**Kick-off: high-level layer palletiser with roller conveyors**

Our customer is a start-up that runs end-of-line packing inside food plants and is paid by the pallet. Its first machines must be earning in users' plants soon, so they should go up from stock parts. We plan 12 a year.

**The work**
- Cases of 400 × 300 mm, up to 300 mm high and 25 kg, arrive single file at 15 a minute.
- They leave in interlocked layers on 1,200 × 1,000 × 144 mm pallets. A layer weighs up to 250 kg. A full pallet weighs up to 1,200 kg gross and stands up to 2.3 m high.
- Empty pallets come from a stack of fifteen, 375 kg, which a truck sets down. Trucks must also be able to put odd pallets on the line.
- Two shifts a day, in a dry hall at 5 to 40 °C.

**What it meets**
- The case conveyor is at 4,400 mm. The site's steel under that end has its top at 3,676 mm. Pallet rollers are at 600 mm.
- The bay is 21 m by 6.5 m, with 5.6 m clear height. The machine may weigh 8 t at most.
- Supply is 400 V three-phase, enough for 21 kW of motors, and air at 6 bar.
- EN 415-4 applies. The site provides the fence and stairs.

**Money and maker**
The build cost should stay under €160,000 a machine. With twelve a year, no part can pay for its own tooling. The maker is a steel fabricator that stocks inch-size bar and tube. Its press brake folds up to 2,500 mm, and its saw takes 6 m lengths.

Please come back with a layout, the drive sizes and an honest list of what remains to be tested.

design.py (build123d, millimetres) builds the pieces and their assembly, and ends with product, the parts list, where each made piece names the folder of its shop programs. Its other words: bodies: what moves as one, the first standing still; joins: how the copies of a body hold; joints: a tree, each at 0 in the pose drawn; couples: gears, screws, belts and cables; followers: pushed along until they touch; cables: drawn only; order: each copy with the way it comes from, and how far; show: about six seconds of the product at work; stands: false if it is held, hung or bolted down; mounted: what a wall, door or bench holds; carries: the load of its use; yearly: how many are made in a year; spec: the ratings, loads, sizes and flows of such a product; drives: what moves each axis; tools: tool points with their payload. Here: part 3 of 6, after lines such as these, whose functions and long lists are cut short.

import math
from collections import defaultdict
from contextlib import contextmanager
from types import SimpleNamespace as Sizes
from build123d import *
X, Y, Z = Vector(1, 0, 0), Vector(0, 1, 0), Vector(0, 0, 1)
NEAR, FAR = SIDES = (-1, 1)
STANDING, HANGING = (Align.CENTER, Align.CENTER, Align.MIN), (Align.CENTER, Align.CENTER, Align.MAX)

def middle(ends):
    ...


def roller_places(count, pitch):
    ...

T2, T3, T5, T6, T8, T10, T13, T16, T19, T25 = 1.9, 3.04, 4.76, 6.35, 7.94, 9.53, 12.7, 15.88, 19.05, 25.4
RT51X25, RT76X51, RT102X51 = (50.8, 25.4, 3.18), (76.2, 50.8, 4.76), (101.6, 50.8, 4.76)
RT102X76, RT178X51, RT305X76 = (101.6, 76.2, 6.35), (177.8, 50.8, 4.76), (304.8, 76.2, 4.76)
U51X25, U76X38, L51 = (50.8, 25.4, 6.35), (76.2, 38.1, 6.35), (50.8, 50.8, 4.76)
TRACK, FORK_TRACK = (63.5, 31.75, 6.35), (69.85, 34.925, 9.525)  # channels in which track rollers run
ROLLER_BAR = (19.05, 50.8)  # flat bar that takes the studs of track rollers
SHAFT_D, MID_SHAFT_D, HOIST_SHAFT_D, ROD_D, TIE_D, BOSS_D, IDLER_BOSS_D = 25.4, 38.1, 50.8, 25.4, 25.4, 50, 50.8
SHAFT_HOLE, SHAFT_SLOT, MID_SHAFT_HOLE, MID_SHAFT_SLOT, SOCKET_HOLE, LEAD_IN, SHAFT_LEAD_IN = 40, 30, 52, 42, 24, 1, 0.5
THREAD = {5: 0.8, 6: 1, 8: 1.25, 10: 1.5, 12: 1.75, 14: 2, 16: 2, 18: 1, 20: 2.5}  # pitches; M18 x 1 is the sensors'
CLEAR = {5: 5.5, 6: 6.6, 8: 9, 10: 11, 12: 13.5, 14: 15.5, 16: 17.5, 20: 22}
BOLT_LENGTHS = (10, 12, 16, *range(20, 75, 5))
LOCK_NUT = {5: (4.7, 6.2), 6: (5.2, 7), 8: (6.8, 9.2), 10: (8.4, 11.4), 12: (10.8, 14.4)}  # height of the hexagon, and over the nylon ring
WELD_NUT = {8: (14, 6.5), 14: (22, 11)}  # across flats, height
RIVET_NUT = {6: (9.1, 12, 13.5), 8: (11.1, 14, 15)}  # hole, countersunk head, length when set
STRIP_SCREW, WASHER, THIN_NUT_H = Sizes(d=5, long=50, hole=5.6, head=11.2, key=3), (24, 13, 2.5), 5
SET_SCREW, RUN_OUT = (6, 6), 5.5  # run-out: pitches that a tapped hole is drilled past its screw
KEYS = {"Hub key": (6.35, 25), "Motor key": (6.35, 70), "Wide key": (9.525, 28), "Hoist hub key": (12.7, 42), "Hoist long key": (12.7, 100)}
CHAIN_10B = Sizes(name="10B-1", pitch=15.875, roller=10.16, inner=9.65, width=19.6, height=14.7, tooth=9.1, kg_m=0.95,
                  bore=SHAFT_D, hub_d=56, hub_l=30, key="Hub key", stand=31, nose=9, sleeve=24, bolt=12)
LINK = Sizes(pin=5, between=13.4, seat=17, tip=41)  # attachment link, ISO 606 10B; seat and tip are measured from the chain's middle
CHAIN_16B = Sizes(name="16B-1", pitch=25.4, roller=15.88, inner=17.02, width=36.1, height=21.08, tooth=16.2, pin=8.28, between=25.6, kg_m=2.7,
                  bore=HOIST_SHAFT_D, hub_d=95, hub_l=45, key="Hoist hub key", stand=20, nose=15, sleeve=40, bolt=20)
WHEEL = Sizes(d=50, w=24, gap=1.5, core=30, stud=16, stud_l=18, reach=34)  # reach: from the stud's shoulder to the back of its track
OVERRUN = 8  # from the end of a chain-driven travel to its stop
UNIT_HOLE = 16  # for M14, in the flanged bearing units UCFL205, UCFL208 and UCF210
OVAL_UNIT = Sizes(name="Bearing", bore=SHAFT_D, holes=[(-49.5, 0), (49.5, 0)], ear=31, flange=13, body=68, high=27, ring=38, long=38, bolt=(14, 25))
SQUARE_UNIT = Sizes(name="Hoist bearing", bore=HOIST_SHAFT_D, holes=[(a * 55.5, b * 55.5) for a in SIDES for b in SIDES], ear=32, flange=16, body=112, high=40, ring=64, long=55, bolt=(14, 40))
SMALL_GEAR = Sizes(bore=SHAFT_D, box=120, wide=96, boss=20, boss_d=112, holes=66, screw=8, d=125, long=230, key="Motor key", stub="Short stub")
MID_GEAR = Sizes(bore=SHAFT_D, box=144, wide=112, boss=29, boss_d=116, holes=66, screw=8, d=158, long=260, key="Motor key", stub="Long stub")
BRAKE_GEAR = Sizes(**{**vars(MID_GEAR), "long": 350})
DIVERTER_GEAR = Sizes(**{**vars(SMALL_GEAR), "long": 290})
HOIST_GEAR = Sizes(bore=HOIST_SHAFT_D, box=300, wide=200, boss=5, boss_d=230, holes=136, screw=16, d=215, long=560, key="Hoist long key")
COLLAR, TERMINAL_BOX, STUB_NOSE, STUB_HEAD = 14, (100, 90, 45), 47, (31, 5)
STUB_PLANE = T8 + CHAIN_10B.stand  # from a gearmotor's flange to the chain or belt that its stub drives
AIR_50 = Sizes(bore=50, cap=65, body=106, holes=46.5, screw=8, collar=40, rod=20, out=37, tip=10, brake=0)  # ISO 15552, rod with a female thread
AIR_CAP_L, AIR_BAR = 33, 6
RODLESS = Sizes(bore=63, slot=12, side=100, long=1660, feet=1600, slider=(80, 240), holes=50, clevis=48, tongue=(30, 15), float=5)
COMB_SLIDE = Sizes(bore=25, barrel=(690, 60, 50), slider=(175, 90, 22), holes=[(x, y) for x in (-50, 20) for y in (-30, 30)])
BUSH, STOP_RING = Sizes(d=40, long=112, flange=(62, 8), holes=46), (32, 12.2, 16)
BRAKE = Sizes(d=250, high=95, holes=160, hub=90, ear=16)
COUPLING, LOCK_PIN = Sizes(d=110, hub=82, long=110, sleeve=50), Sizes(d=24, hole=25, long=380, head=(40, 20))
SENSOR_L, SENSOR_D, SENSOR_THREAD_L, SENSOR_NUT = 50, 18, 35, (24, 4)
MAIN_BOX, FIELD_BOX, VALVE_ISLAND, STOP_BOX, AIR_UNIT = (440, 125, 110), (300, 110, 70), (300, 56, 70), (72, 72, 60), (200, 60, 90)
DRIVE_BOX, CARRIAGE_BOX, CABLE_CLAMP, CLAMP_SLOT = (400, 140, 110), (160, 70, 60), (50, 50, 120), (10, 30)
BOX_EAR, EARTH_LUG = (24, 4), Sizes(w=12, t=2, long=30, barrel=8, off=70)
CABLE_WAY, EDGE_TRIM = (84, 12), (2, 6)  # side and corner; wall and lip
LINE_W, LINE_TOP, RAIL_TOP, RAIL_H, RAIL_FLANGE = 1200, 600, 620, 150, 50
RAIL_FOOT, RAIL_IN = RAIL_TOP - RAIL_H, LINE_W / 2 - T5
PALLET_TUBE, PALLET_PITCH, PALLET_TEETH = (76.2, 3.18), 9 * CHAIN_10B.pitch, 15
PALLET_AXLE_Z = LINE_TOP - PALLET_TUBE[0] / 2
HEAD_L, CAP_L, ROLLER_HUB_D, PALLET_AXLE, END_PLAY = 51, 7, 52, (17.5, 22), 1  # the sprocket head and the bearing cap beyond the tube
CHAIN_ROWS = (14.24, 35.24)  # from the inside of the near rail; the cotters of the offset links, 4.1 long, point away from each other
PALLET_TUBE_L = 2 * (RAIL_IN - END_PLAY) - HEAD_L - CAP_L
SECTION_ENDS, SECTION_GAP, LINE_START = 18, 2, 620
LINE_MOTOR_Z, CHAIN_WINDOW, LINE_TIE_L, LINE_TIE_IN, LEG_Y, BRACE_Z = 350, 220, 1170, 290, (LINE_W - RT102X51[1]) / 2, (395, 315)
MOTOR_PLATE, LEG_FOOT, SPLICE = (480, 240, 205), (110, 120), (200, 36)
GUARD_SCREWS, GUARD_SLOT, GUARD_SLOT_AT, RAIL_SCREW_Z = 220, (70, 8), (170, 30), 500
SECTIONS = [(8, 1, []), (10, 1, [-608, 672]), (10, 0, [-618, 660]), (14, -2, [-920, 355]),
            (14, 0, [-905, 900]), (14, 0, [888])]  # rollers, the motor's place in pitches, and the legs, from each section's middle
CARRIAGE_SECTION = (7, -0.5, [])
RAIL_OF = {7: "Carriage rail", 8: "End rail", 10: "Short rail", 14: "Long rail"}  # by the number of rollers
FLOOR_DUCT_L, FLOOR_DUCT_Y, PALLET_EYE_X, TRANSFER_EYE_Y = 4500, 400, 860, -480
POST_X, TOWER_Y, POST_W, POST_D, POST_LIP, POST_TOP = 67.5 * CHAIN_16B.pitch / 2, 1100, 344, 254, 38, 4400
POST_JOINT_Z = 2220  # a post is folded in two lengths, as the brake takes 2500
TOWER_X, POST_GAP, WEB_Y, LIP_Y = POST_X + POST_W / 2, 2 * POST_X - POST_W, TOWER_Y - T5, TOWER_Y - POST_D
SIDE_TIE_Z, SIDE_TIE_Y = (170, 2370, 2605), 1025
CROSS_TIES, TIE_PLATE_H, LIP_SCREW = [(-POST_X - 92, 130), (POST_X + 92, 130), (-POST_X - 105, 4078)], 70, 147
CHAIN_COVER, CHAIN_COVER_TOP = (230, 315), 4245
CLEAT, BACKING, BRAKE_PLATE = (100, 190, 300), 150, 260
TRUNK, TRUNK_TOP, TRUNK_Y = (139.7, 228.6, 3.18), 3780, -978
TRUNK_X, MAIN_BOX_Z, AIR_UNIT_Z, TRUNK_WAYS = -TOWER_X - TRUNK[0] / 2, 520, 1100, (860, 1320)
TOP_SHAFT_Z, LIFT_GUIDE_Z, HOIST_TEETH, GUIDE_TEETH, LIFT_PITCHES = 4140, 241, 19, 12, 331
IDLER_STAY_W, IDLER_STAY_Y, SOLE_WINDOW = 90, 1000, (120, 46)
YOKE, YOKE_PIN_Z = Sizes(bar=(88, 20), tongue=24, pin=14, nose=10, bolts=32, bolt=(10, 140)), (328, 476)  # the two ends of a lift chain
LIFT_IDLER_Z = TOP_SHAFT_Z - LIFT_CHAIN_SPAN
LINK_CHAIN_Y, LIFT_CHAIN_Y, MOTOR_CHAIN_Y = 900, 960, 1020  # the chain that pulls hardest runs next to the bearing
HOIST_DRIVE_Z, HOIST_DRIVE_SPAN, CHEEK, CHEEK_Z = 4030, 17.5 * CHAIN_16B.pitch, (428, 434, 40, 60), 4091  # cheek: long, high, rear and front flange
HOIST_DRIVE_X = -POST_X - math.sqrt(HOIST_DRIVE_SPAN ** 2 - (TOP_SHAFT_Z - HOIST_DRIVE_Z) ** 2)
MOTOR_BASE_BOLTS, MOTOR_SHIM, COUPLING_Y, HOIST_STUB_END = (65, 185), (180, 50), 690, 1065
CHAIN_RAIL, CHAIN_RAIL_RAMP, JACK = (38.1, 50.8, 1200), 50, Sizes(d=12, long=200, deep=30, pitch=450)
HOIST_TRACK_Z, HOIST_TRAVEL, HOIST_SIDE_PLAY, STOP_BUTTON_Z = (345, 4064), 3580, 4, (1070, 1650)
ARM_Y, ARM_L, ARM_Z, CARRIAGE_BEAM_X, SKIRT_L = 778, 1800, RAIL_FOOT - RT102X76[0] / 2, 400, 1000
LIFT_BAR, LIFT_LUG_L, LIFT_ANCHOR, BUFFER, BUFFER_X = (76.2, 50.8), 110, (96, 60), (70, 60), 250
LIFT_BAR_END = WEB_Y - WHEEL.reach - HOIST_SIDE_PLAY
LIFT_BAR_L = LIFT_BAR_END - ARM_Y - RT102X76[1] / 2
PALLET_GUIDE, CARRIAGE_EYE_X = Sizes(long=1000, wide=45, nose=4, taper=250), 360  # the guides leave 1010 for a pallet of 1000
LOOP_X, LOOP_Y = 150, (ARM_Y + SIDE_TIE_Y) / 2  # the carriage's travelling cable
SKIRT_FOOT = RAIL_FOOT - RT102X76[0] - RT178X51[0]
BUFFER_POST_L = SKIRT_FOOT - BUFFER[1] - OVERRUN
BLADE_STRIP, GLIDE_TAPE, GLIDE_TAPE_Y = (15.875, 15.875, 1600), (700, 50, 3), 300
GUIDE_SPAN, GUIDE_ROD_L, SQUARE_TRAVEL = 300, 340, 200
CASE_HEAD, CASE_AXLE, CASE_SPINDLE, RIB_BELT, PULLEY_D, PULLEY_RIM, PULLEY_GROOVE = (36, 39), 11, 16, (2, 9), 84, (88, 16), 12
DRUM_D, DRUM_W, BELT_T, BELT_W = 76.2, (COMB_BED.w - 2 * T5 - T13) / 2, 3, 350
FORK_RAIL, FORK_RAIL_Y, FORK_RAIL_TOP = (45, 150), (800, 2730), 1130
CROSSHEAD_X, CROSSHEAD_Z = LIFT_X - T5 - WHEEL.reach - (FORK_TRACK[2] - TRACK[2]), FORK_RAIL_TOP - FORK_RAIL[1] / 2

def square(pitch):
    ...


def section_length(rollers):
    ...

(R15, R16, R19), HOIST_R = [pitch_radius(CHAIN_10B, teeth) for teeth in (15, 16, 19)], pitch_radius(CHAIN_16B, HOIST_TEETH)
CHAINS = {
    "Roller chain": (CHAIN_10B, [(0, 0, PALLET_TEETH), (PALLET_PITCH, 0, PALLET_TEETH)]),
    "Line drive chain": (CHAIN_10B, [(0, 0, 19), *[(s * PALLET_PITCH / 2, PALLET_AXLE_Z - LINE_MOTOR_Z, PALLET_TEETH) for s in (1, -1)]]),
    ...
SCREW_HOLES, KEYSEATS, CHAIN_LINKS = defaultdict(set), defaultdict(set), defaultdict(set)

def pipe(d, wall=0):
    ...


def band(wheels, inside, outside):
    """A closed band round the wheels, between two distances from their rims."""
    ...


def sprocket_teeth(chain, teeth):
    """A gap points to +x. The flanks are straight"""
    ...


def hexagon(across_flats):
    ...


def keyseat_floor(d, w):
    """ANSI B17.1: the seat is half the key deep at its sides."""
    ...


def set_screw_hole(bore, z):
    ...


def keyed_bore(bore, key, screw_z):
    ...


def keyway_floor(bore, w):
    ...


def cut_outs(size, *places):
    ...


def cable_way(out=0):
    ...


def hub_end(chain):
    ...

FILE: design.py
def make_idler_sleeve(chain):
    with BuildPart() as p:
        with Locations((0, 0, -chain.stand)):
            Cylinder(chain.sleeve / 2, chain.stand + chain.nose, align=STANDING)
        Hole(chain.bolt / 2 + 0.1)
    return p.part


def make_pallet_roller():
    """The origin lies on the inside of the near rail."""
    with BuildPart() as p:
        extrude(Plane.XY.offset(END_PLAY) * pipe(ROLLER_HUB_D), 2 * (RAIL_IN - END_PLAY))
        extrude(Plane.XY.offset(END_PLAY + HEAD_L) * pipe(PALLET_TUBE[0]), PALLET_TUBE_L)
        for row in CHAIN_ROWS:
            extrude(Plane.XY.offset(row) * sprocket_teeth(CHAIN_10B, PALLET_TEETH), CHAIN_10B.tooth / 2, both=True)
        Hole(PALLET_AXLE[1] / 2 + 0.05)
    return p.part


def make_case_roller(bed):
    """The origin lies on the inside of the drive side."""
    with BuildPart() as p:
        with Locations((0, 0, END_PLAY)):
            Cylinder(CASE_HEAD[0] / 2, CASE_HEAD[1], align=STANDING)
        with Locations((0, 0, END_PLAY + CASE_HEAD[1])):
            Cylinder(bed.d / 2, bed.w - 2 * (T5 + END_PLAY) - CASE_HEAD[1], align=STANDING)
        Hole(CASE_SPINDLE / 2 + 0.05)
    return p.part


def make_axle(inside, end=T5, flats=CASE_AXLE, d=CASE_SPINDLE):
    with BuildPart() as p:
        extrude(Plane.XY.offset(-end) * hexagon(flats), inside + 2 * end)
        Cylinder(d / 2, inside, align=STANDING)
    return p.part


def make_drum():
    with BuildPart() as p:
        with Locations((0, 0, END_PLAY)):
            Cylinder(DRUM_D / 2, DRUM_W - 2 * END_PLAY, align=STANDING)
        Hole(CASE_SPINDLE / 2 + 0.05)
    return p.part


def make_belt(centres, d1, d2, thick, wide):
    with BuildPart() as p:
        extrude(band([(0, 0, d1 / 2), (centres, 0, d2 / 2)], 0, thick), wide / 2, both=True)
    return p.part


def make_track_roller():
    """The ring, which turns on needles, is drawn in one with its stud"""
    with BuildPart() as p:
        with Locations((0, 0, WHEEL.gap)):
            Cylinder(WHEEL.d / 2, WHEEL.w, align=STANDING)
        chamfer(p.edges().filter_by(GeomType.CIRCLE), LEAD_IN)
        Cylinder(WHEEL.core / 2, WHEEL.gap + WHEEL.w, align=STANDING)
        Cylinder(WHEEL.stud / 2, WHEEL.stud_l, align=HANGING)
        extrude(Plane.XY.offset(WHEEL.gap + WHEEL.w) * hexagon(8), -6, mode=Mode.SUBTRACT)
    return p.part


def make_bearing_housing(unit):
    with BuildPart() as p:
        with BuildSketch():
            if len(unit.holes) == 4:
                RectangleRounded(*[2 * unit.holes[-1][0] + unit.ear] * 2, unit.ear / 2)
            else:
                for x, _ in unit.holes:
                    add(Face(band([(0, 0, unit.body / 2), (x, 0, unit.ear / 2)], -1, 0).face().outer_wire()))
        extrude(amount=unit.flange)
        with Locations((0, 0, unit.flange)):
            Cone(unit.body / 2 - 2, unit.body / 2 - 5, unit.high - unit.flange, align=STANDING)
        Hole(unit.ring / 2 + 0.05)
        with Locations(*unit.holes):
            Hole(UNIT_HOLE / 2)
    return p.part


def make_bearing_ring(unit):
    with BuildPart() as p:
        with Locations((0, 0, 2)):
            Cylinder(unit.ring / 2, unit.long - 2, align=STANDING)
        Hole(unit.bore / 2)
        set_screw_hole(unit.bore, unit.long - 5)
    return p.part


def gear_height(gear):
    return gear.boss + gear.wide + COLLAR


def terminal_box(gear, side):
    """Where the top of the motor's terminal box lies: away from the flange, or to one side."""
    way = Y * side if side else Z
    return Plane(Vector(gear.box / 2 + 0.55 * gear.long, 0, gear.boss + gear.wide / 2) + way * (gear.d / 2 + TERMINAL_BOX[2] - 15), X, way).location


def make_gearmotor(gear, side=0):
    """A right-angle gearbox with a hollow shaft along z and its flange on z = 0; the motor points to +x."""
    motor = Plane((gear.box / 2, 0, gear.boss + gear.wide / 2), Y, X)
    with BuildPart() as p:
        with BuildSketch(Plane.XY.offset(gear.boss)):
            RectangleRounded(gear.box, gear.box, gear.box / 5)
        extrude(amount=gear.wide)
        chamfer(p.edges().group_by(Axis.Z)[-1], 5)
        Cylinder(gear.boss_d / 2, gear.boss, align=STANDING)
        with BuildSketch(motor.offset(-10)):  # adapter
            Circle(0.45 * gear.wide)
        extrude(amount=10 + 0.1 * gear.long)
        with BuildSketch(motor.offset(0.1 * gear.long)):  # finned stator
            Circle(gear.d / 2 - 2)
            with PolarLocations(gear.d / 2, 16):
                Rectangle(22, gear.d / 10, mode=Mode.SUBTRACT)
        extrude(amount=0.6 * gear.long)
        with BuildSketch(motor.offset(0.7 * gear.long)):  # cowl over fan, brake and encoder
            Circle(gear.d / 2)
        extrude(amount=0.3 * gear.long)
        chamfer(p.edges().group_by(Axis.X)[-1], gear.d / 12)
        with Locations(terminal_box(gear, side)):
            Box(*TERMINAL_BOX, align=HANGING)
        Hole(0.8 * gear.bore + 0.05)
        with Locations(*square(gear.holes)):
            Cylinder(gear.screw / 2, 2.5 * gear.screw, align=STANDING, mode=Mode.SUBTRACT)
    return p.part


def make_hollow_shaft(gear):
    with BuildPart() as p:
        with Locations((0, 0, 1)):
            Cylinder(0.8 * gear.bore, gear_height(gear) - 1, align=STANDING)
        keyed_bore(gear.bore, gear.key, gear_height(gear) - COLLAR / 2)
    return p.part


def make_safety_brake():
    with BuildPart() as p:
        Cylinder(BRAKE.d / 2, BRAKE.ear, align=STANDING)
        Cylinder(0.38 * BRAKE.d, BRAKE.high, align=STANDING)
        Hole(BRAKE.hub / 2 + 0.05)
        with Locations(*square(BRAKE.holes)):
            Hole(CLEAR[12] / 2)
    return p.part


def make_safety_brake_hub():
    with BuildPart() as p:
        with Locations((0, 0, 1)):
            Cylinder(BRAKE.hub / 2, BRAKE.high + COLLAR - 1, align=STANDING)
        keyed_bore(HOIST_SHAFT_D, "Hoist long key", BRAKE.high + COLLAR / 2)
    return p.part


def make_coupling():
    """The larger bore points to +z. Its two hubs and their toothed sleeve are drawn in one"""
    with BuildPart() as p:
        Cylinder(COUPLING.hub / 2, COUPLING.long)
        Cylinder(COUPLING.d / 2, COUPLING.sleeve)
        for s, bore, key in zip(SIDES, (MID_SHAFT_D, HOIST_SHAFT_D), ("Wide key", "Hoist hub key")):
            with BuildSketch():
                Circle(bore / 2)
                Rectangle(keyway_floor(bore, KEYS[key][0]), KEYS[key][0], align=(Align.MIN, Align.CENTER))
            extrude(amount=s * COUPLING.long, mode=Mode.SUBTRACT)
            set_screw_hole(bore, s * (COUPLING.long / 2 - 12))
    return p.part


def make_lock_pin():
    with BuildPart() as p:
        Cylinder(LOCK_PIN.d / 2, LOCK_PIN.long, align=HANGING)
        Cylinder(LOCK_PIN.head[0] / 2, LOCK_PIN.head[1], align=STANDING)
        ends = p.edges().filter_by(GeomType.CIRCLE).sort_by(Axis.Z)
        chamfer([ends[0], ends[-1]], 3)
    return p.part


def make_jack_screw():
    with BuildPart() as p:
        Cylinder(JACK.d / 2, JACK.long, align=HANGING)
    return p.part


def make_air_cylinder(air, stroke):
    """The front face lies on z = 0, the rod points to +z and the ports to +y."""
    length = air.body + stroke
    with BuildPart() as p:
        with BuildSketch():
            RectangleRounded(air.cap - 4, air.cap - 4, air.cap / 4)
        extrude(amount=-length)
        for z, long in ((0, AIR_CAP_L + air.brake), (AIR_CAP_L - length, AIR_CAP_L)):
            with BuildSketch(Plane.XY.offset(z)):
                RectangleRounded(air.cap, air.cap, 5)
            extrude(amount=-long)
        Cylinder(air.collar / 2, 0.7 * air.out, align=STANDING)
        Cylinder(air.rod / 2 + 0.05, 2 * (length - AIR_CAP_L), mode=Mode.SUBTRACT)
        with Locations((0, 0, 0), (0, 0, -length)), Locations(*square(air.holes)):
            Cylinder(air.screw / 2, 4 * air.screw, mode=Mode.SUBTRACT)
    return p.part


def make_piston_rod(air, stroke):
    """The origin lies in its end."""
    with BuildPart() as p:
        Cylinder(air.rod / 2, air.out + stroke + air.body - AIR_CAP_L - 1, align=HANGING)
        if air.tip:
            Cylinder(air.tip / 2, 2.5 * air.tip, align=HANGING, mode=Mode.SUBTRACT)
    return p.part


def slotted_bore(play=0):
    with BuildSketch(mode=Mode.PRIVATE) as bore:
        with Locations((0, RODLESS.side / 2)):
            Circle(RODLESS.bore / 2 - play)
            Rectangle(RODLESS.slot - 2 * play, RODLESS.side / 2 + 1, align=(Align.CENTER, Align.MAX))
    return bore.sketch


def make_fork_cylinder():
    """It lies along y, on z = 0."""
    with BuildPart() as p:
        with BuildSketch(Plane.XZ):
            RectangleRounded(RODLESS.side - 6, RODLESS.side - 3, 18, align=(Align.CENTER, Align.MIN))
            add(slotted_bore(), mode=Mode.SUBTRACT)
        extrude(amount=RODLESS.feet / 2, both=True)
        with GridLocations(0, RODLESS.feet, 1, 2):
            Box(RODLESS.side, RODLESS.long - RODLESS.feet, RODLESS.side, align=STANDING)
        with GridLocations(RODLESS.holes, RODLESS.feet, 2, 2):
            Cylinder(5, 25, align=STANDING, mode=Mode.SUBTRACT)
    return p.part


SLIDER_H = FORK_RAIL_TOP + U76X38[1] - CROSSHEAD_Z - RT102X51[1] / 2


def make_fork_cylinder_slider():
    with BuildPart() as p:
        with Locations((0, 0, SLIDER_H - 0.05)):
            Box(*RODLESS.slider, 30, align=HANGING)
            Box(RODLESS.slider[0], RODLESS.tongue[0] - 0.1, SLIDER_H - RODLESS.clevis + RODLESS.tongue[1], align=HANGING)
        extrude(Plane((0, 0, SLIDER_H), X, -Y) * slotted_bore(0.1), RODLESS.slider[1] / 2, both=True)
    return p.part


def make_fork_cylinder_clevis():
    """The slider's tongue drives it along y, and floats across and in height."""
    with BuildPart() as p:
        Box(RODLESS.slider[0], RT102X51[0] - 20, RODLESS.clevis, align=STANDING)
        cut_outs((RODLESS.slider[0], RODLESS.tongue[0], 2 * (RODLESS.tongue[1] + RODLESS.float)), (0, 0, RODLESS.clevis))
        with GridLocations(RODLESS.holes, 0, 2, 1):
            Cylinder(5, 25, align=STANDING, mode=Mode.SUBTRACT)
    return p.part


def make_comb_cylinder_slider():
    with BuildPart() as p:
        Box(*COMB_SLIDE.slider[:2], COMB_SLIDE.slider[2] - 0.05, align=HANGING)
        with Locations(*COMB_SLIDE.holes):
            Cylinder(3, 15, align=HANGING, mode=Mode.SUBTRACT)
    return p.part


def make_bush():
    with BuildPart() as p:
        with BuildSketch():
            RectangleRounded(BUSH.flange[0], BUSH.flange[0], 6)
        extrude(amount=BUSH.flange[1])
        Cylinder(BUSH.d / 2, BUSH.long - BUSH.flange[1], align=HANGING)
        Hole(ROD_D / 2 + 0.04)
        with Locations(*square(BUSH.holes)):
            Hole(CLEAR[6] / 2)
    return p.part


def make_buffer():
    with BuildPart() as p:
        Cylinder(BUFFER[0] / 2, BUFFER[1], align=STANDING)
        fillet(p.edges().sort_by(Axis.Z)[-1], 6)
        Cylinder(6, 20, align=HANGING)
    return p.part


def make_sensor():
    """An M18 barrel that looks along -z from z = 0."""
    with BuildPart() as p:
        Cylinder(SENSOR_D / 2, SENSOR_THREAD_L, align=STANDING)
        Cylinder(6, SENSOR_L, align=STANDING)  # M12 socket
    return p.part


def make_earth_lug():
    lug = EARTH_LUG
    with BuildPart() as p:
        with BuildSketch():
            with Locations((lug.w / 2, 0)):
                SlotCenterToCenter(lug.w, lug.w)
            Circle(CLEAR[6] / 2, mode=Mode.SUBTRACT)
        extrude(amount=lug.t)
        extrude(Plane((lug.w, 0, lug.barrel / 2 + 0.2), Y, X) * pipe(lug.barrel), lug.long - lug.w)
    return p.part


def make_edge_trim(t):
    """It lines a cable way in a sheet that lies on z = 0."""
    wall, lip = EDGE_TRIM
    with BuildPart() as p:
        extrude(cable_way(), t)
        for z in (-wall, t):
            extrude(Plane.XY.offset(z) * cable_way(lip), wall)
        extrude(cable_way(-wall), T13, both=True, mode=Mode.SUBTRACT)
    return p.part


def make_glide_tape():
    with BuildPart() as p:
        Box(*GLIDE_TAPE, align=HANGING)
    return p.part


def enclosure(size):
    """A housing on z = 0 with a fixing ear at each end."""
    with BuildSketch(mode=Mode.PRIVATE) as body:
        RectangleRounded(size[0], size[1], 6)
    extrude(body.sketch, size[2])
    Box(size[0] + 2 * BOX_EAR[0], BOX_EAR[0], BOX_EAR[1], align=STANDING)
    with GridLocations(size[0] + BOX_EAR[0], 0, 2, 1):
        Hole(CLEAR[6] / 2)


def make_box(size):
    with BuildPart() as p:
        enclosure(size)
        chamfer(p.edges().group_by(Axis.Z)[-1], 3)
    return p.part


def make_valve_island():
    with BuildPart() as p:
        enclosure(VALVE_ISLAND)
        cut_outs((2, 100, 40), *[(x, 0, VALVE_ISLAND[2]) for x in roller_places(7, 36)])
    return p.part


def make_cable_clamp():
    with BuildPart() as p:
        enclosure(CABLE_CLAMP)
        cut_outs((CLAMP_SLOT[0], 2 * CABLE_CLAMP[1], CLAMP_SLOT[1]), (0, 0, LOOP_Y - ARM_Y - RT178X51[1] / 2))
    return p.part


def make_stop_button():
    with BuildPart() as p:
        enclosure(STOP_BOX)
        Cylinder(11, STOP_BOX[2] + 16, align=STANDING)
        with Locations((0, 0, STOP_BOX[2] + 16)):
            Cylinder(20, 12, align=STANDING)
        fillet(p.edges().sort_by(Axis.Z)[-1], 6)
    return p.part


# ======== Layout: each copy is placed once, with its body, its joins and its step of the assembly ========

PLACES, BODY_OF, BUILT_IN, COUNT, BOLTS, PORTS = {}, {}, {}, defaultdict(int), set(), {"earth": []}
JOINS, JOINTS, COUPLES, FOLLOWERS, DRIVES, CABLES, MOUNTED, LOADED = [], [], [], [], [], [], [], []
FRAME, BODY, STEPS = [Location()], ["frame"], [[]]


def at(x, y, z, axis=Z, across=X):
    """The place of a piece whose z lies along axis and whose x lies along across."""
    return Plane((x, y, z), across, axis).location


def upright(x, y, z, s=1):
    return at(x, y, z, -s * Y, s * X)


def crosswise(x, y, z, s=1):
    return at(x, y, z, s * X, s * Y)


def opening(x, y, z, along, toward):
    """The place of a channel."""
    return at(x, y, z, along, toward.cross(along))


def numbers(vector, digits=3):
    return tuple(round(value, digits) + 0.0 for value in vector)


def spot(place, way=Z):
    """A place's origin, and where one of its axes points."""
    return numbers(place.position), numbers((place * Pos(way)).position - place.position, 5)


def heading(way):
    return spot(FRAME[-1], way)[1]


def kind(copy):
    return copy.rpartition("-")[0]


@contextmanager
def within(stack, item):
    stack.append(item)
    yield item
    stack.pop()


def frame(place):
    return within(FRAME, FRAME[-1] * place)


def step(names, way, travel):
    if not STEPS[-1]:
        STEPS[-1].append({"put": names})
    elif isinstance(way, list):
        STEPS[-1].append({"put": names, "path": [heading(move) for move in way]})
    else:
        STEPS[-1].append({"put": names, "from": heading(way), "travel": travel})


@contextmanager
def group(name, way, travel=300):
    """What is placed inside is built aside, and then brought in as one."""
    COUNT[name] += 1
    name = f"{name} {COUNT[name]}"
    with within(STEPS, []) as steps:
        yield
    STEPS[-1].append({"group": name, "steps": steps})
    step(["@" + name], way, travel)


def copy_of(piece, place=Location(), body=None):
    COUNT[piece] += 1
    name = f"{piece}-{COUNT[piece]}"
    PLACES[name], BODY_OF[name], BUILT_IN[name] = FRAME[-1] * place, body or BODY[-1], STEPS[-1]
    return name


def put(piece, place=Location(), way=Z, travel=100, body=None, **joins):
    name = copy_of(piece, place, body)
    step([name], way, travel)
    JOINS.extend([name, other, how] for how, others in joins.items() for other in others)
    return name


def put_unit(fixed, moving, body, way=Z, travel=100, fixed_at=Location(), moving_at=Location()):
    names = [copy_of(fixed, fixed_at), copy_of(moving, moving_at, body)]
    step(names, way, travel)
    return names


def wind(piece, place, links=()):
    """A chain is laid on and closed with its connecting link. An endless belt is slipped over its rollers as they go in"""
    name = copy_of(piece, place)
    STEPS[-1].append({"put": [name], "in_place": "wound"})
    CHAIN_LINKS[piece].update(spot(PLACES[name].inverse() * PLACES[link])[0] for link in links)
    return name


def drill(copy, seat, d, depth):
    SCREW_HOLES[kind(copy)].add((*spot(PLACES[copy].inverse() * FRAME[-1] * seat), d, depth))


def fastener_step(names, place, travel, then):
    """They come along the axis of place; where they lie deep inside, then gives the rest of their way out."""
    way = Vector(spot(place)[1]) * math.copysign(1, travel)
    step(names, [way * abs(travel), *then] if then else way, abs(travel))


def bolts(size, place, pattern, through, into=None, clear=0.5, then=()):
    """Hexagon bolts, 8.8, whose heads bear on the plane of place. In the tapped holes of into they are set with threadlocker."""
    d, length = size
    BOLTS.add(size)
    seats = [place * Pos(x, y) for x, y in pattern]
    fastener_step([copy_of(f"Bolt M{d}x{length}", seat) for seat in seats], place, length + clear, then)
    for k, seat in enumerate(seats):
        for copy in through:
            drill(copy, seat, CLEAR[d], length)
        if into:
            drill(into[k] if isinstance(into, list) else into, seat, d, length + RUN_OUT * THREAD[d])


def stock_bolt(d, least):
    return d, next(length for length in BOLT_LENGTHS if length >= least)


def locked_bolts(d, place, pattern, through, grip, clear=0.5, washer=False, then=()):
    """Bolts that pass right through, and end in lock nuts."""
    under = grip + WASHER[2] * washer
    size = stock_bolt(d, under + LOCK_NUT[d][1] + THREAD[d])
    bolts(size, place, pattern, through, clear=clear)
    for piece, depth in [("Washer", grip)] * washer + [("Lock nut", under)]:
        fastener_step([copy_of(f"{piece} M{d}", place * at(x, y, -depth, -Z)) for x, y in pattern], place, depth - size[1] - clear, then)


def captive_nuts(piece, wall, seats, how):
    """They go into the wall's weldment after its last seam, before anything covers them."""
    nuts, steps = [copy_of(piece, seat) for seat in seats], BUILT_IN[wall]
    welded = {wall, *[name for name, _, join in JOINS if join == "weld"]}
    last = max(k for k, one in enumerate(steps) if welded.intersection(one.get("put", ())))
    steps.insert(last + 1, {"put": nuts, "from": spot(PLACES[nuts[0]])[1], "travel": 20})
    JOINS.extend([nut, wall, how] for nut in nuts)


def blind_bolts(d, place, pattern, through, wall, grip):
    """Bolts into rivet nuts in the wall of a tube."""
    seats = [place * Pos(x, y, -grip) for x, y in pattern]
    captive_nuts(f"Rivet nut M{d}", wall, seats, "crimp")
    for seat in seats:
        drill(wall, seat, RIVET_NUT[d][0], RIVET_NUT[d][2])
    bolts(stock_bolt(d, grip + RIVET_NUT[d][2]), place, pattern, through)


def weld_nut_bolts(d, place, pattern, through, wall, grip):
    captive_nuts(f"Weld nut M{d}", wall, [place * at(x, y, -grip, -Z) for x, y in pattern], "weld")
    bolts(stock_bolt(d, grip + WELD_NUT[d][1]), place, pattern, [*through, wall])


def pair(x=0, y=0):
    return [(-x, -y), (x, y)]


def hinge(name, place=Location(), axis=-Y, **more):
    """A body that turns on the present one; the axis is given in the machine's frame."""
    COUNT[name, "body"] += 1
    name = f"{name} {COUNT[name, 'body']}"
    JOINTS.append({"name": name, "type": "hinge", "on": BODY[-1], "moves": name, "at": spot(FRAME[-1] * place)[0], "axis": numbers(axis), **more})
    return name


def slide(name, place, axis, travel, **more):
    JOINTS.append({"name": name, "type": "slide", "on": BODY[-1], "moves": name, "at": spot(FRAME[-1] * place)[0], "axis": heading(axis), "range": travel, **more})
    return name


def couple(follower, driver, belt, ratio=1, **more):
    COUPLES.append({"follows": BODY_OF[follower], "drive": BODY_OF[driver], "between": [follower, driver], "belt": belt, "ratio": ratio, **more})


def drive(joint, by, rated, speed, brake=False, peak=1.8):
    DRIVES.append({"joint": joint, "by": by, "rated": round(rated), "peak": round(peak * rated), "speed": round(speed), "brake": brake})


def port(place):
    return BODY[-1], *spot(FRAME[-1] * place)


# ---- Machine elements

MOTORS = {  # gearbox, side of the terminal box, kW, ratio, N m and rpm at the output, kg, whether it has a brake and an encoder
    "Bed gearmotor": (SMALL_GEAR, 0, 0.37, 10, 22, 140, 11, False), "Diverter gearmotor": (DIVERTER_GEAR, -1, 0.37, 10, 22, 140, 14, True),
    "Line gearmotor": (MID_GEAR, 0, 0.75, 29, 130, 48, 19, False), "Carriage gearmotor": (BRAKE_GEAR, 0, 0.75, 29, 130, 48, 24, True),
    "Brake gearmotor": (BRAKE_GEAR, 0, 1.5, 10, 92, 143, 29, True),
    "Near hoist gearmotor": (HOIST_GEAR, 1, 3.7, 29, 680, 50, 98, True), "Far hoist gearmotor": (HOIST_GEAR, -1, 3.7, 29, 680, 50, 98, True)}


def motor_drive(joint, motor, radius=None, count=1):
    """The ratings at a shaft, or, with a sprocket's radius, at the slide that its chain pulls."""
    *_, torque, rpm, _, braked = MOTORS[kind(motor[0])]
    rated, speed = (1000 * torque / radius, rpm / 60 * math.tau * radius) if radius else (torque, 6 * rpm)
    drive(joint, motor, count * rated, speed, brake=braked)


def key(name, shaft, bore, z):
    put(name, at(keyseat_floor(bore, KEYS[name][0]), 0, z, X, Z), X, 15, body=BODY_OF[shaft])
    KEYSEATS[kind(shaft)].add((spot(PLACES[shaft].inverse() * FRAME[-1] * Pos(0, 0, z))[0][2], name))


def set_screw(shaft, bore, z):
    put("Set screw", at(0, bore / 2 + SET_SCREW[1], z, Y), Y, 25, body=BODY_OF[shaft])


def keyed(piece, chain, shaft, place, travel=100, way=-Z):
    """A sprocket or pulley goes on to its key, and its set screw holds it."""
    with frame(place):
        key(chain.key, shaft, chain.bore, hub_end(chain) - chain.hub_l / 2)
        name = put(piece, way=way, travel=travel, body=BODY_OF[shaft])
        set_screw(shaft, chain.bore, hub_end(chain) - 8)
    return name

def motor_key(shaft, gear):
    key(gear.key, shaft, gear.bore, gear.boss + gear.wide / 2)


def motor_unit(piece, body, turn=0, way=Z, clear=20):
    gear, side = MOTORS[piece][:2]
    motor = put_unit(piece, piece + " shaft", body, way, gear_height(gear) + clear, fixed_at=Rot(0, 0, turn))
    PORTS[motor[0]] = port(Rot(0, 0, turn) * terminal_box(gear, side))
    return motor


def motor_bolts(motor, wall, t, aside=0):
    """Behind a sprocket that is already there, they come in from the sides."""
    gear = MOTORS[kind(motor[0])][0]
    for a in SIDES:
        bolts((gear.screw, 20 if gear.screw == 8 else 35), at(0, a * gear.holes / 2, -t, -Z), pair(gear.holes / 2), [wall], motor[0], then=[Y * a * aside, Z * -aside] if aside else ())


def motor_screw(shaft, gear):
    set_screw(shaft, gear.bore, gear_height(gear) - COLLAR / 2)


def shaft_motor(piece, shaft, wall, place, turn=0, aside=0):
    """A gearmotor on the end of a shaft, which it also carries."""
    gear = MOTORS[piece][0]
    with frame(place):
        motor_key(shaft, gear)
        motor = motor_unit(piece, BODY_OF[shaft], turn)
        motor_bolts(motor, wall, T8, aside)
        motor_screw(shaft, gear)
    return motor


def stub_motor(name, piece, wheel, wall, t, place, turn=0, axis=-Y):
    """A gearmotor on one side of a wall, with a stub shaft and a wheel on the other."""
    gear = MOTORS[piece][0]
    with frame(place):
        body = hinge(name, axis=axis)
        motor = motor_unit(piece, body, turn)
        motor_bolts(motor, wall, t)
        with group("stub", Z, 220):
            shaft = put(gear.stub, body=body)
            motor_key(shaft, gear)
        motor_screw(shaft, gear)
        return motor, keyed(wheel, CHAIN_10B, shaft, Pos(0, 0, -STUB_PLANE), 36)


def bearing(shaft, wall, place, t=T8, unit=OVAL_UNIT):
    with frame(place):
        put_unit(unit.name + " housing", unit.name + " ring", BODY_OF[shaft])
        if t < T13:
            weld_nut_bolts(unit.bolt[0], Pos(0, 0, unit.flange), unit.holes, [], wall, unit.flange + t)
        else:
            bolts(unit.bolt, Pos(0, 0, unit.flange), unit.holes, [], wall)
        set_screw(shaft, unit.bore, unit.long - 5)


def idler_unit(piece, axis=-Y, travel=40):
    return put_unit(piece + " sleeve", piece, hinge("idler", axis=axis), travel=travel)[1]


def idler(teeth, wall, place, axis=-Y, travel=40, slot=False, shim=None, pad=None):
    """Its bolt clamps its sleeve to the wall: in a hole, in a take-up slot, or into a tapped pad behind the wall."""
    with frame(place):
        wheel, head = idler_unit(f"Idler {teeth}", axis, travel), Pos(0, 0, CHAIN_10B.nose)
        if pad:
            bolts((12, 65), head, [(0, 0)], [wall, shim], pad, travel)
        else:
            locked_bolts(12, head, [(0, 0)], [] if slot else [wall], CHAIN_10B.nose + STUB_PLANE, travel, washer=slot)
    return wheel


def attachment_link(plate, place, t=T10):
    """It lies in the chain, along x; its pins point through the plate and end in lock nuts."""
    seats = [place * Pos(x, 0, LINK.seat + t) for x, _ in pair(CHAIN_10B.pitch / 2)]
    link = put("Attachment link", place, -Vector(spot(place)[1]), 30)
    fastener_step([copy_of(f"Lock nut M{LINK.pin}", seat) for seat in seats], place, 20, ())
    for seat in seats:
        drill(plate, seat, CLEAR[LINK.pin], t + 1)
    return link


def roller_row(piece, name, seats):
    rollers = [copy_of(piece, seat, hinge(name, seat)) for seat in seats]
    step(rollers + [copy_of(piece + " axle", seat) for seat in seats], Y, 70)
    return rollers


def track_roller(bar, place):
    with frame(place):
        put("Track roller", travel=25)
        drill(bar, Location(), WHEEL.stud, WHEEL.stud_l + RUN_OUT * THREAD[WHEEL.stud])


def buffer(seat, place):
    with frame(place):
        put("Buffer", travel=25)
        drill(seat, Location(), 12, 30)


def track_stop(track, place):
    """A buffer ring on a bolt through the back of a track; the roller at the origin of place meets it when it runs on toward +x."""
    x = (WHEEL.d + STOP_RING[0]) / 2 + OVERRUN
    put("Stop ring", place * at(x, 0, -TRACK[2], -Z), -Vector(spot(place)[1]), 30)
    locked_bolts(12, place * at(x, 0, -TRACK[2] - STOP_RING[2], -Z), [(0, 0)], [track], TRACK[2] + STOP_RING[2])


def sensor(name, piece, wall, place, deep):
    """It is screwed in until its face lies so deep, and locked with its nut."""
    with frame(place):
        put(piece, Pos(0, 0, -deep), travel=deep + 2)
        put("Sensor nut", travel=SENSOR_L)
        drill(wall, Location(), SENSOR_D, T13)
        PORTS[name] = port(Pos(0, 0, SENSOR_L - deep))
    return PORTS[name]


def light_fixing(wall, t, pattern, ear, clear=0.5):
    """M6, on a sheet t thick with the heads behind it, or, without t, on a tube."""
    if t:
        locked_bolts(6, at(0, 0, -t, -Z), [(x, -y) for x, y in pattern], [wall], t + ear, clear)
    else:
        blind_bolts(6, Pos(0, 0, ear), pattern, [], wall, ear)


def fit_box(piece, size, wall, place, t=None, earth=0, clear=0.5):
    """Beyond one end of a box that carries mains, an earth lug has its own bolt, on a spot that is masked from the paint."""
    with frame(place):
        box = put(piece, travel=30)
        light_fixing(wall, t, pair((size[0] + BOX_EAR[0]) / 2), BOX_EAR[1], clear)
        if earth:
            lug = at(earth * (size[0] / 2 + EARTH_LUG.off), size[1] / 2 - EARTH_LUG.w, 0, Z, -earth * X)
            with frame(lug):
                put("Earth lug", travel=10)
                light_fixing(wall, t, [(0, 0)], EARTH_LUG.t)
                PORTS["earth"].append([port(crosswise(x, 0, EARTH_LUG.barrel / 2, s)) for s, x in zip(SIDES, (EARTH_LUG.off, EARTH_LUG.long))])
    return box


def air_cylinder(piece, air, stroke, body, out=0, speed=200):
    unit = put_unit(piece, piece + " rod", body, -Z, air.out + out + 10, moving_at=Pos(0, 0, air.out + out))
    PORTS[body] = [port(at(0, air.cap / 2, z, Y)) for z in (-air.brake - AIR_CAP_L / 2, AIR_CAP_L / 2 - air.body - stroke)]
    drive(body, unit, AIR_BAR / 10 * math.pi / 4 * (air.bore ** 2 - air.rod ** 2 * bool(out)), speed, bool(air.brake), peak=1)
    if air.brake:
        PORTS["rod brake"] = port(at(0, air.cap / 2, -air.brake / 2, Y))
        next(joint for joint in JOINTS if joint["name"] == body)["holds_by"] = unit
    return unit


def guided_cylinder(name, piece, stroke, mount, tool, tool_at, t):
    """A cylinder behind its mount, and two guide rods in long flanged bushes beside it; they carry the tool."""
    body, end = slide(name, Location(), Z, (0, stroke)), AIR_50.out
    for s in SIDES:
        put("Bush", Pos(s * GUIDE_SPAN / 2, 0, T8), travel=BUSH.long)
        bolts((6, 16), Pos(s * GUIDE_SPAN / 2, 0, T8 + BUSH.flange[1]), square(BUSH.holes), [], mount)
    barrel, rod = air_cylinder(piece, AIR_50, stroke, body)
    bolts((AIR_50.screw, 20), Pos(0, 0, T8), square(AIR_50.holes), [mount], barrel)
    with within(BODY, body):
        rods = [put("Guide rod", Pos(s * GUIDE_SPAN / 2, 0, end - GUIDE_ROD_L / 2), travel=GUIDE_ROD_L) for s in SIDES]
        plate = put(tool, Pos(0, 0, end) * tool_at)
        bolts(stock_bolt(10, t + 12), Pos(0, 0, end + t), [*pair(GUIDE_SPAN / 2), (0, 0)], [plate], [*rods, rod])
    return plate


# ---- Pallet line

def conveyor_legs(rail, s, places):
    legs = [put("Line leg", at(x, s * LEG_Y, (RAIL_FOOT + T6) / 2), -Z, weld=[rail]) for x in places]
    MOUNTED.extend(put("Leg foot", at(x, s * ((LINE_W - LEG_FOOT[1]) / 2 + 4), T6 / 2, Z, -s * X), -Z, weld=[leg]) for x, leg in zip(places, legs))
    return legs


def pallet_guide(rail, s):
    put("Pallet guide", at(0, s * (LINE_W / 2 - RAIL_FLANGE), RAIL_TOP - T10 / 2, Z, -s * X), weld=[rail])


def near_side(section, centre=0, before=None):
    """The near rail, welded to the ties, the motor plate, its legs with their braces, and the rail before it in the same frame."""
    (rollers, motor, legs), crossed = section, section is SECTIONS[3]
    with frame(Pos(centre, 0, 0)):
        rail = put(RAIL_OF[rollers], crosswise(0, -LINE_W / 2, RAIL_TOP), -X, weld=before.rails if before else [])
        ties = {x: put("Line tie", upright(x, 0, RAIL_FOOT + T5), Y, weld=[rail]) for x, _ in pair(section_length(rollers) / 2 - LINE_TIE_IN)}
        plate = put("Motor plate", upright(motor * PALLET_PITCH, RAIL_FLANGE - LINE_W / 2 + T8 / 2, LINE_MOTOR_Z), -Z, weld=[rail])
        seats = [upright(x - math.copysign(RT102X51[0] / 2, x), 0, BRACE_Z[crossed], -math.copysign(1, x)) for x in legs]
        braces = [(seat, put("Leg brace", seat, Y, weld=[leg])) for seat, leg in zip(seats, conveyor_legs(rail, NEAR, legs))]
        if section is CARRIAGE_SECTION:
            pallet_guide(rail, NEAR)
    return Sizes(section=section, place=Pos(centre, 0, 0), crossed=crossed, rails=[rail], ties=ties, plate=plate, braces=braces)


def far_side(bed, before):
    """The far rail, with its legs."""
    rollers, _, places = bed.section
    rail = put("Notched rail" if bed.crossed else RAIL_OF[rollers], crosswise(0, LINE_W / 2, RAIL_TOP, -1), -X, weld=before.rails[1:] if before else [])
    bed.rails.append(rail)
    bed.legs = conveyor_legs(rail, FAR, places)
    if bed.crossed:
        bed.doubler = put("Rail doubler", at(middle(places), LEG_Y, RAIL_FOOT - RT102X51[0] / 2, X, Z), Y, weld=[rail, *bed.legs])
    if bed.section is CARRIAGE_SECTION:
        pallet_guide(rail, FAR)


def far_side_bolts(bed):
    places, rail = bed.section[2], bed.rails[1]
    for x, tie in bed.ties.items():
        if bed.crossed and places[0] < x < places[1]:  # the socket passes the doubler's lower wall
            drill(bed.doubler, at(x, LEG_Y, RAIL_FOOT - RT102X51[0], -Z), SOCKET_HOLE, 10)
            locked_bolts(8, at(x, LEG_Y, RAIL_FOOT - RT102X51[2], -Z), [(0, 0)], [bed.doubler, rail, tie], RT102X51[2] + T5 + U51X25[2], clear=90, then=[Y * -200])
        else:
            locked_bolts(8, at(x, LEG_Y, RAIL_FOOT, -Z), [(0, 0)], [rail, tie], T5 + U51X25[2], clear=15, then=[Y * -200, X * math.copysign(80, -x)])
    for (seat, brace), leg in zip(bed.braces, bed.legs):
        blind_bolts(8, Pos(0, LEG_Y) * seat * crosswise(L51[2], 30, 0), [(0, 0)], [brace], leg, L51[2])


def conveyor_rollers(name, piece, bed):
    rollers, motor, legs = bed.section
    unit, bed.sprocket = stub_motor(name, piece, "Sprocket 19", bed.plate, T8, at(motor * PALLET_PITCH, RAIL_FLANGE - LINE_W / 2 + T8, LINE_MOTOR_Z, Y))
    motor_drive(BODY_OF[bed.sprocket], unit)
    bed.port = PORTS[unit[0]]
    bed.heads = roller_row("Pallet roller", "pallet roller", [at(u, -RAIL_IN, PALLET_AXLE_Z, Y) for u in roller_places(rollers, PALLET_PITCH)])
    if not legs:  # the carriage and the overhung end bear the pallet worst
        LOADED.append(bed.heads)


def conveyor_chains(bed):
    """Chains from roller to roller, and one that takes in the gearmotor."""
    (rollers, motor, _), heads = bed.section, bed.heads
    places, x, driven = roller_places(rollers, PALLET_PITCH), motor * PALLET_PITCH, round(motor + rollers / 2 - 1)
    chain = wind("Line drive chain", upright(x, CHAIN_ROWS[0] - RAIL_IN, LINE_MOTOR_Z))
    for head in heads[driven:driven + 2]:
        couple(head, bed.sprocket, chain, 19 / PALLET_TEETH)
    for k in [*range(driven - 1, -1, -1), *range(driven + 1, rollers - 1)]:
        chain = wind("Roller chain", upright(places[k], CHAIN_ROWS[(k - driven) % 2] - RAIL_IN, PALLET_AXLE_Z))
        couple(*heads[k:k + 2][::1 if k < driven else -1], chain)
    guard = put("Drive guard", upright(x, -(LINE_W + T3) / 2, LINE_MOTOR_Z), -Y)
    weld_nut_bolts(8, upright(x, -LINE_W / 2 - T3, RAIL_SCREW_Z), pair(GUARD_SCREWS), [guard], bed.rails[0], T3 + T5)


def conveyor_works(name, motor, beds):
    """The far side of a frame goes on to the rollers' axles, and is bolted to the ties and braces."""
    for bed in beds:
        with frame(bed.place):
            conveyor_rollers(name, motor, bed)
    with group("far side", Y, 100):
        for bed, before in zip(beds, [None, *beds]):
            with frame(bed.place):
                far_side(bed, before)
    for bed in beds:
        with frame(bed.place):
            far_side_bolts(bed)
            conveyor_chains(bed)


def pallet_eye(rail, x):
    """It looks across the rollers from the far rail."""
    with frame(crosswise(x, LINE_W / 2 - RAIL_FLANGE, RAIL_TOP)):
        bracket = put("Sensor bracket", way=Y)
        locked_bolts(6, at(24, T3, 0, Y), pair(y=14), [bracket, rail], T3 + T5, then=[X * -100, Y * 100])
        return sensor("pallet", "Photo eye", bracket, at(T3, 45, 0, X, Y), T3 + 3)


def pallet_line():
    """The frames are laid from the tower outward. The last section has no legs: its rails are butt-welded, right through, to those before it."""
    PORTS["line"] = []
    for way, frames in ((-1, [SECTIONS[3:4], SECTIONS[2:3], SECTIONS[1::-1]]), (1, [SECTIONS[4:5], SECTIONS[5:]])):
        MOUNTED.append(put("Floor duct", opening(TRUNK_X + way * (FLOOR_DUCT_L / 2 + 130), FLOOR_DUCT_Y, 0, X, Z), way * X, 2500))
        start, before = way * LINE_START, None
        for section, *overhang in frames:
            length = section_length(section[0])
            with frame(Pos(start + way * length / 2, 0, 0)), group("conveyor", [Z * 200, X * way * 900]):
                bed = near_side(section)
                beds = [bed, *[near_side(end, way * (length + section_length(end[0]) - 2 * SECTION_GAP) / 2, bed) for end in overhang]]
                conveyor_works("pallet conveyor", "Line gearmotor", beds)
                PORTS["line"] += [one.port for one in beds]
                if section[0] == 14:
                    PORTS["line"].append(pallet_eye(bed.rails[1], -PALLET_EYE_X if section is SECTIONS[4] else PALLET_EYE_X))
                if bed.crossed:  # it looks up between two rollers, for the edge of the pallet that the transfer brings
                    sensor("pallet across", "Photo eye", bed.ties[min(bed.ties)], at(min(bed.ties), TRANSFER_EYE_Y, RAIL_FOOT + T5, -Z), U51X25[2] + 3)
            for s, old, new in zip(SIDES, before or (), bed.rails):
                splice = put("Splice plate", upright(start, s * (LINE_W + T8) / 2, RAIL_SCREW_Z), s * Y)
                for a, rail in zip(SIDES, (old, new)):
                    locked_bolts(10, at(start + a * way * SPLICE[0] / 4, s * (LINE_W / 2 + T8), RAIL_SCREW_Z, s * Y), pair(SPLICE[0] / 8), [splice, rail], T8 + T5,
                                 then=[Y * -300 * s, X * -a * way * SPLICE[0] / 4])
            start, before = start + way * length, bed.rails


# ---- Tower and hoist

def post(x, s, way):
    with frame(Pos(x, 0, 0)), group("post", way):
        centre = s * (TOWER_Y - POST_D / 2)
        sole = put("Post sole", at(0, centre, T19 / 2, Z, -s * X))
        lower = put("Lower post", at(0, s * TOWER_Y, (POST_JOINT_Z + T19) / 2, Z, -s * Y), weld=[sole])
        upper = put("Upper post", at(0, s * TOWER_Y, (POST_JOINT_Z + POST_TOP - T16) / 2, Z, -s * Y), weld=[lower])
        if x < 0:  # only the front posts place the carriage lengthwise, so the posts' spacing may stray
            put("Hoist track", opening(0, s * WEB_Y, middle(HOIST_TRACK_Z), Z, -s * Y), -s * Y, POST_D, weld=[lower, upper])
        bosses = [put("Idler boss", at(u, s * WEB_Y, TOP_SHAFT_Z + v, -s * Y), -s * Y, POST_D, weld=[lower]) for u, v, _ in CHAINS["Lift chain"][1][1:]]
        put("Idler stay", upright(0, s * IDLER_STAY_Y, LIFT_IDLER_Z), -s * Y, POST_D, weld=[sole, bosses[0]])
        buffer_at = Vector(math.copysign(LIP_SCREW, -x), s * ARM_Y, RAIL_FOOT + HOIST_TRAVEL + OVERRUN + BUFFER[1])
        stop = put("Hoist stop", crosswise(buffer_at.X, s * LIP_Y, buffer_at.Z, -s), -s * Y, weld=[upper])
        cap = put("Post cap", at(0, centre, POST_TOP - T16 / 2, Z, -s * X), weld=[upper])
    MOUNTED.append(sole)
    return Sizes(x=x, s=s, lower=lower, upper=upper, cap=cap, stop=stop, buffer_at=buffer_at + X * x, bosses=bosses, idlers=[])


def chain_rail(cover, s):
    """Three jack screws stand in the cover's lower flange."""
    under, floor = TOP_SHAFT_Z - HOIST_R - CHAIN_16B.height / 2 - CHAIN_RAIL[1], CHAIN_COVER_TOP - CHAIN_COVER[1]
    places = [(x, s * LINK_CHAIN_Y) for x in roller_places(3, JACK.pitch)]
    with group("chain rail", [Z * 110, Y * -200 * s]):
        rail = put("Chain rail", crosswise(0, s * LINK_CHAIN_Y, under + CHAIN_RAIL[1] / 2))
        for place in places:
            put("Jack screw", at(*place, under + JACK.deep), -Z, 40)
            drill(rail, at(*place, under, -Z), JACK.d, JACK.deep + RUN_OUT * THREAD[JACK.d])
            put("Nut M12", at(*place, floor + T5), -Z, JACK.long)
    for place in places:
        put("Lock nut M12", at(*place, floor, -Z), -Z, JACK.long)
        drill(cover, at(*place, floor, -Z), CLEAR[JACK.d], T13)


def tower_side(s, shafts):
    with group("tower side", s * Y, 500):
        front = post(-POST_X, s, -X)
        ties = [put("Side tie", at(0, s * SIDE_TIE_Y, z, X, Z), X, weld=[front.lower if z < POST_JOINT_Z else front.upper]) for z in SIDE_TIE_Z]
        cover = put("Chain cover", crosswise(0, s * TOWER_Y, CHAIN_COVER_TOP, -s), X, weld=[front.upper])
        rear = post(POST_X, s, X)
        JOINS.extend([rear.lower if member is ties[0] else rear.upper, member, "weld"] for member in (*ties, cover))
        if s == NEAR:
            trunk = put("Cable trunk", at(TRUNK_X, TRUNK_Y, T19), -X, weld=[front.lower])
            put("Upper trunk", at(TRUNK_X, TRUNK_Y, POST_JOINT_Z), -X, weld=[trunk, front.upper])
        for one, shaft in zip((front, rear), shafts):
            one.cover = cover
            with frame(upright(one.x, s * WEB_Y, TOP_SHAFT_Z, s)):
                piece, t = ("Brake plate", T25) if one is rear and s == FAR else ("Backing plate", T19)
                one.plate = put(piece, Pos(0, 0, -T5 - t / 2), -Z)
                put_unit("Hoist bearing housing", "Hoist bearing ring", shaft, travel=POST_D)
                bolts(SQUARE_UNIT.bolt, Pos(0, 0, SQUARE_UNIT.flange), SQUARE_UNIT.holes, [one.upper], one.plate)
            for piece, boss, (u, v, _) in zip(("Lift idler", "Lift guide"), one.bosses, CHAINS["Lift chain"][1][1:]):
                with frame(at(one.x + u, s * LIFT_CHAIN_Y, TOP_SHAFT_Z + v, -s * Y)):
                    one.idlers.append(idler_unit(piece))
                    bolts((20, 65), Pos(0, 0, CHAIN_16B.nose), [(0, 0)], [], boss, clear=40)
            cleat = put("Foot cleat", crosswise(one.x, s * TOWER_Y, 0, s), s * Y)
            locked_bolts(12, at(one.x, s * (TOWER_Y + T8), CLEAT[1] - 35, s * Y), pair(0.38 * CLEAT[2]), [cleat, one.lower], T8 + T5)
            MOUNTED.append(cleat)
        chain_rail(cover, s)
        if s == FAR:
            fit_box("Cable clamp", CABLE_CLAMP, ties[1], upright(LOOP_X, SIDE_TIE_Y - RT76X51[1] / 2, SIDE_TIE_Z[1]))
    return [front, rear]


def chain_anchor(anchor, place):
    """Two bolts join the yokes on a lift chain's two ends. The carriage rests on their middle nuts, which level it; the lowest nuts take up the chain."""
    (low, high), pattern = (YOKE_PIN_Z[0] + YOKE.pin, YOKE_PIN_Z[1] - YOKE.pin), pair(y=YOKE.bolts)

    def nuts(piece, z, axis):
        step([copy_of(piece, at(x, y, z, axis)) for x, y in pattern], -Z, YOKE.bolt[1])
    with frame(place):
        with group("chain yoke", Z, 150):
            upper = put("Chain yoke", at(0, 0, high, X, Y))
            bolts(YOKE.bolt, Pos(0, 0, high), pattern, [upper, anchor])
            nuts("Thin nut M10", high - YOKE.bar[1], -Z)
        nuts("Lock nut M10", ARM_Z - T13 / 2, -Z)
        nuts("Thin nut M10", low + YOKE.bar[1], Z)
        lower = put("Chain yoke", at(0, 0, low, -X, Y), -Z)
        nuts("Lock nut M10", low, -Z)
    return upper, lower


def hoist_carriage():
    corners, pads = [], []
    with within(BODY, slide("hoist", Pos(0, 0, ARM_Z), Z, (0, HOIST_TRAVEL + OVERRUN))), group("carriage", -Y):
        bed = near_side(CARRIAGE_SECTION)
        beams = [put("Carriage beam", at(a * CARRIAGE_BEAM_X, 0, ARM_Z, Y, Z), -Z, weld=bed.rails) for a in SIDES]
        for s in SIDES:
            arm = put("Carriage arm", at(0, s * ARM_Y, ARM_Z, X, Z), s * Y, weld=beams)
            skirt = put("Carriage skirt", at(0, s * ARM_Y, SKIRT_FOOT + RT178X51[0] / 2, X, Z), -Z, weld=[arm])
            for a in SIDES:
                x = a * POST_X
                put("Arm cap", at(a * (ARM_L + T6) / 2, s * ARM_Y, ARM_Z, X, Z), a * X, weld=[arm])
                pads.append(put("Buffer post", at(a * BUFFER_X, s * ARM_Y, SKIRT_FOOT - BUFFER_POST_L / 2, -Z), -Z, weld=[skirt]))
                bar = put("Lift bar", at(x, s * (LIFT_BAR_END - LIFT_BAR_L / 2), ARM_Z, s * Y), s * Y, weld=[arm])
                lug = put("Lift lug", at(x - (LIFT_BAR[0] + ROLLER_BAR[0]) / 2, s * (WEB_Y - HOIST_SIDE_PLAY - 6 - LIFT_LUG_L / 2), ARM_Z, s * Y), -X, weld=[bar])
                corners.append((x, s, bar, lug, put("Lift anchor", at(x + HOIST_R, s * LIFT_CHAIN_Y, ARM_Z, Z, Y), X, weld=[bar])))
        for x, s, bar, lug, _ in corners:  # a roller runs in each front track, and one beside each post's web
            if x < 0:
                track_roller(bar, at(x, s * LIFT_BAR_END, ARM_Z, s * Y))
            track_roller(lug, at(x - LIFT_BAR[0] / 2 - ROLLER_BAR[0], s * (WEB_Y - WHEEL.d / 2 - HOIST_SIDE_PLAY), ARM_Z, -X, Y))
        yokes = {(x, s): chain_anchor(anchor, Pos(x + HOIST_R, s * LIFT_CHAIN_Y)) for x, s, _, _, anchor in corners}
        for pad in pads:
            buffer(pad, PLACES[pad] * Pos(0, 0, BUFFER_POST_L / 2))
        conveyor_works("hoist conveyor", "Carriage gearmotor", [bed])
        for a, beam in zip(SIDES, beams):
            blind_bolts(8, at(a * CARRIAGE_BEAM_X, LEG_Y, RAIL_FOOT + T5), [(0, 0)], bed.rails[1:], beam, T5)
        # The first eye slows the pallet; from the second the encoder counts it on to the middle, and the brake holds it there
        PORTS["carriage"] = [bed.port, *[pallet_eye(bed.rails[1], a * CARRIAGE_EYE_X) for a in SIDES]]
        fit_box("Carriage box", CARRIAGE_BOX, arm, upright(0, ARM_Y - RT102X76[1] / 2, ARM_Z))
        fit_box("Cable clamp", CABLE_CLAMP, skirt, upright(-LOOP_X, ARM_Y + RT178X51[1] / 2, SKIRT_FOOT + RT178X51[0] / 2, -1))
    return yokes


def top_shaft(piece, x, body, planes):
    with group("top shaft", -Y, 450):
        shaft = put(piece, at(x, 0, TOP_SHAFT_Z, Y), body=body)
        return shaft, {(y, s): keyed("Hoist sprocket", CHAIN_16B, shaft, at(x, s * y, TOP_SHAFT_Z, -s * Y), 1280 - y) for y in planes for s in SIDES}


def coupled_stub(cross, s):
    """A flexible coupling takes up what the two gearboxes lie out of line."""
    screw = COUPLING.long / 2 - 12
    with frame(at(HOIST_DRIVE_X, s * COUPLING_Y, HOIST_DRIVE_Z, s * Y)), within(BODY, BODY_OF[cross]):
        key("Wide key", cross, MID_SHAFT_D, -COUPLING.long / 4)
        put("Coupling")
        set_screw(cross, MID_SHAFT_D, -screw)
        with group("hoist stub", Z, 100):
            shaft = put("Hoist stub", Pos(0, 0, -COUPLING_Y))
            key("Hoist hub key", shaft, HOIST_SHAFT_D, COUPLING.long / 4 + 2)
        set_screw(shaft, HOIST_SHAFT_D, screw)
    return shaft
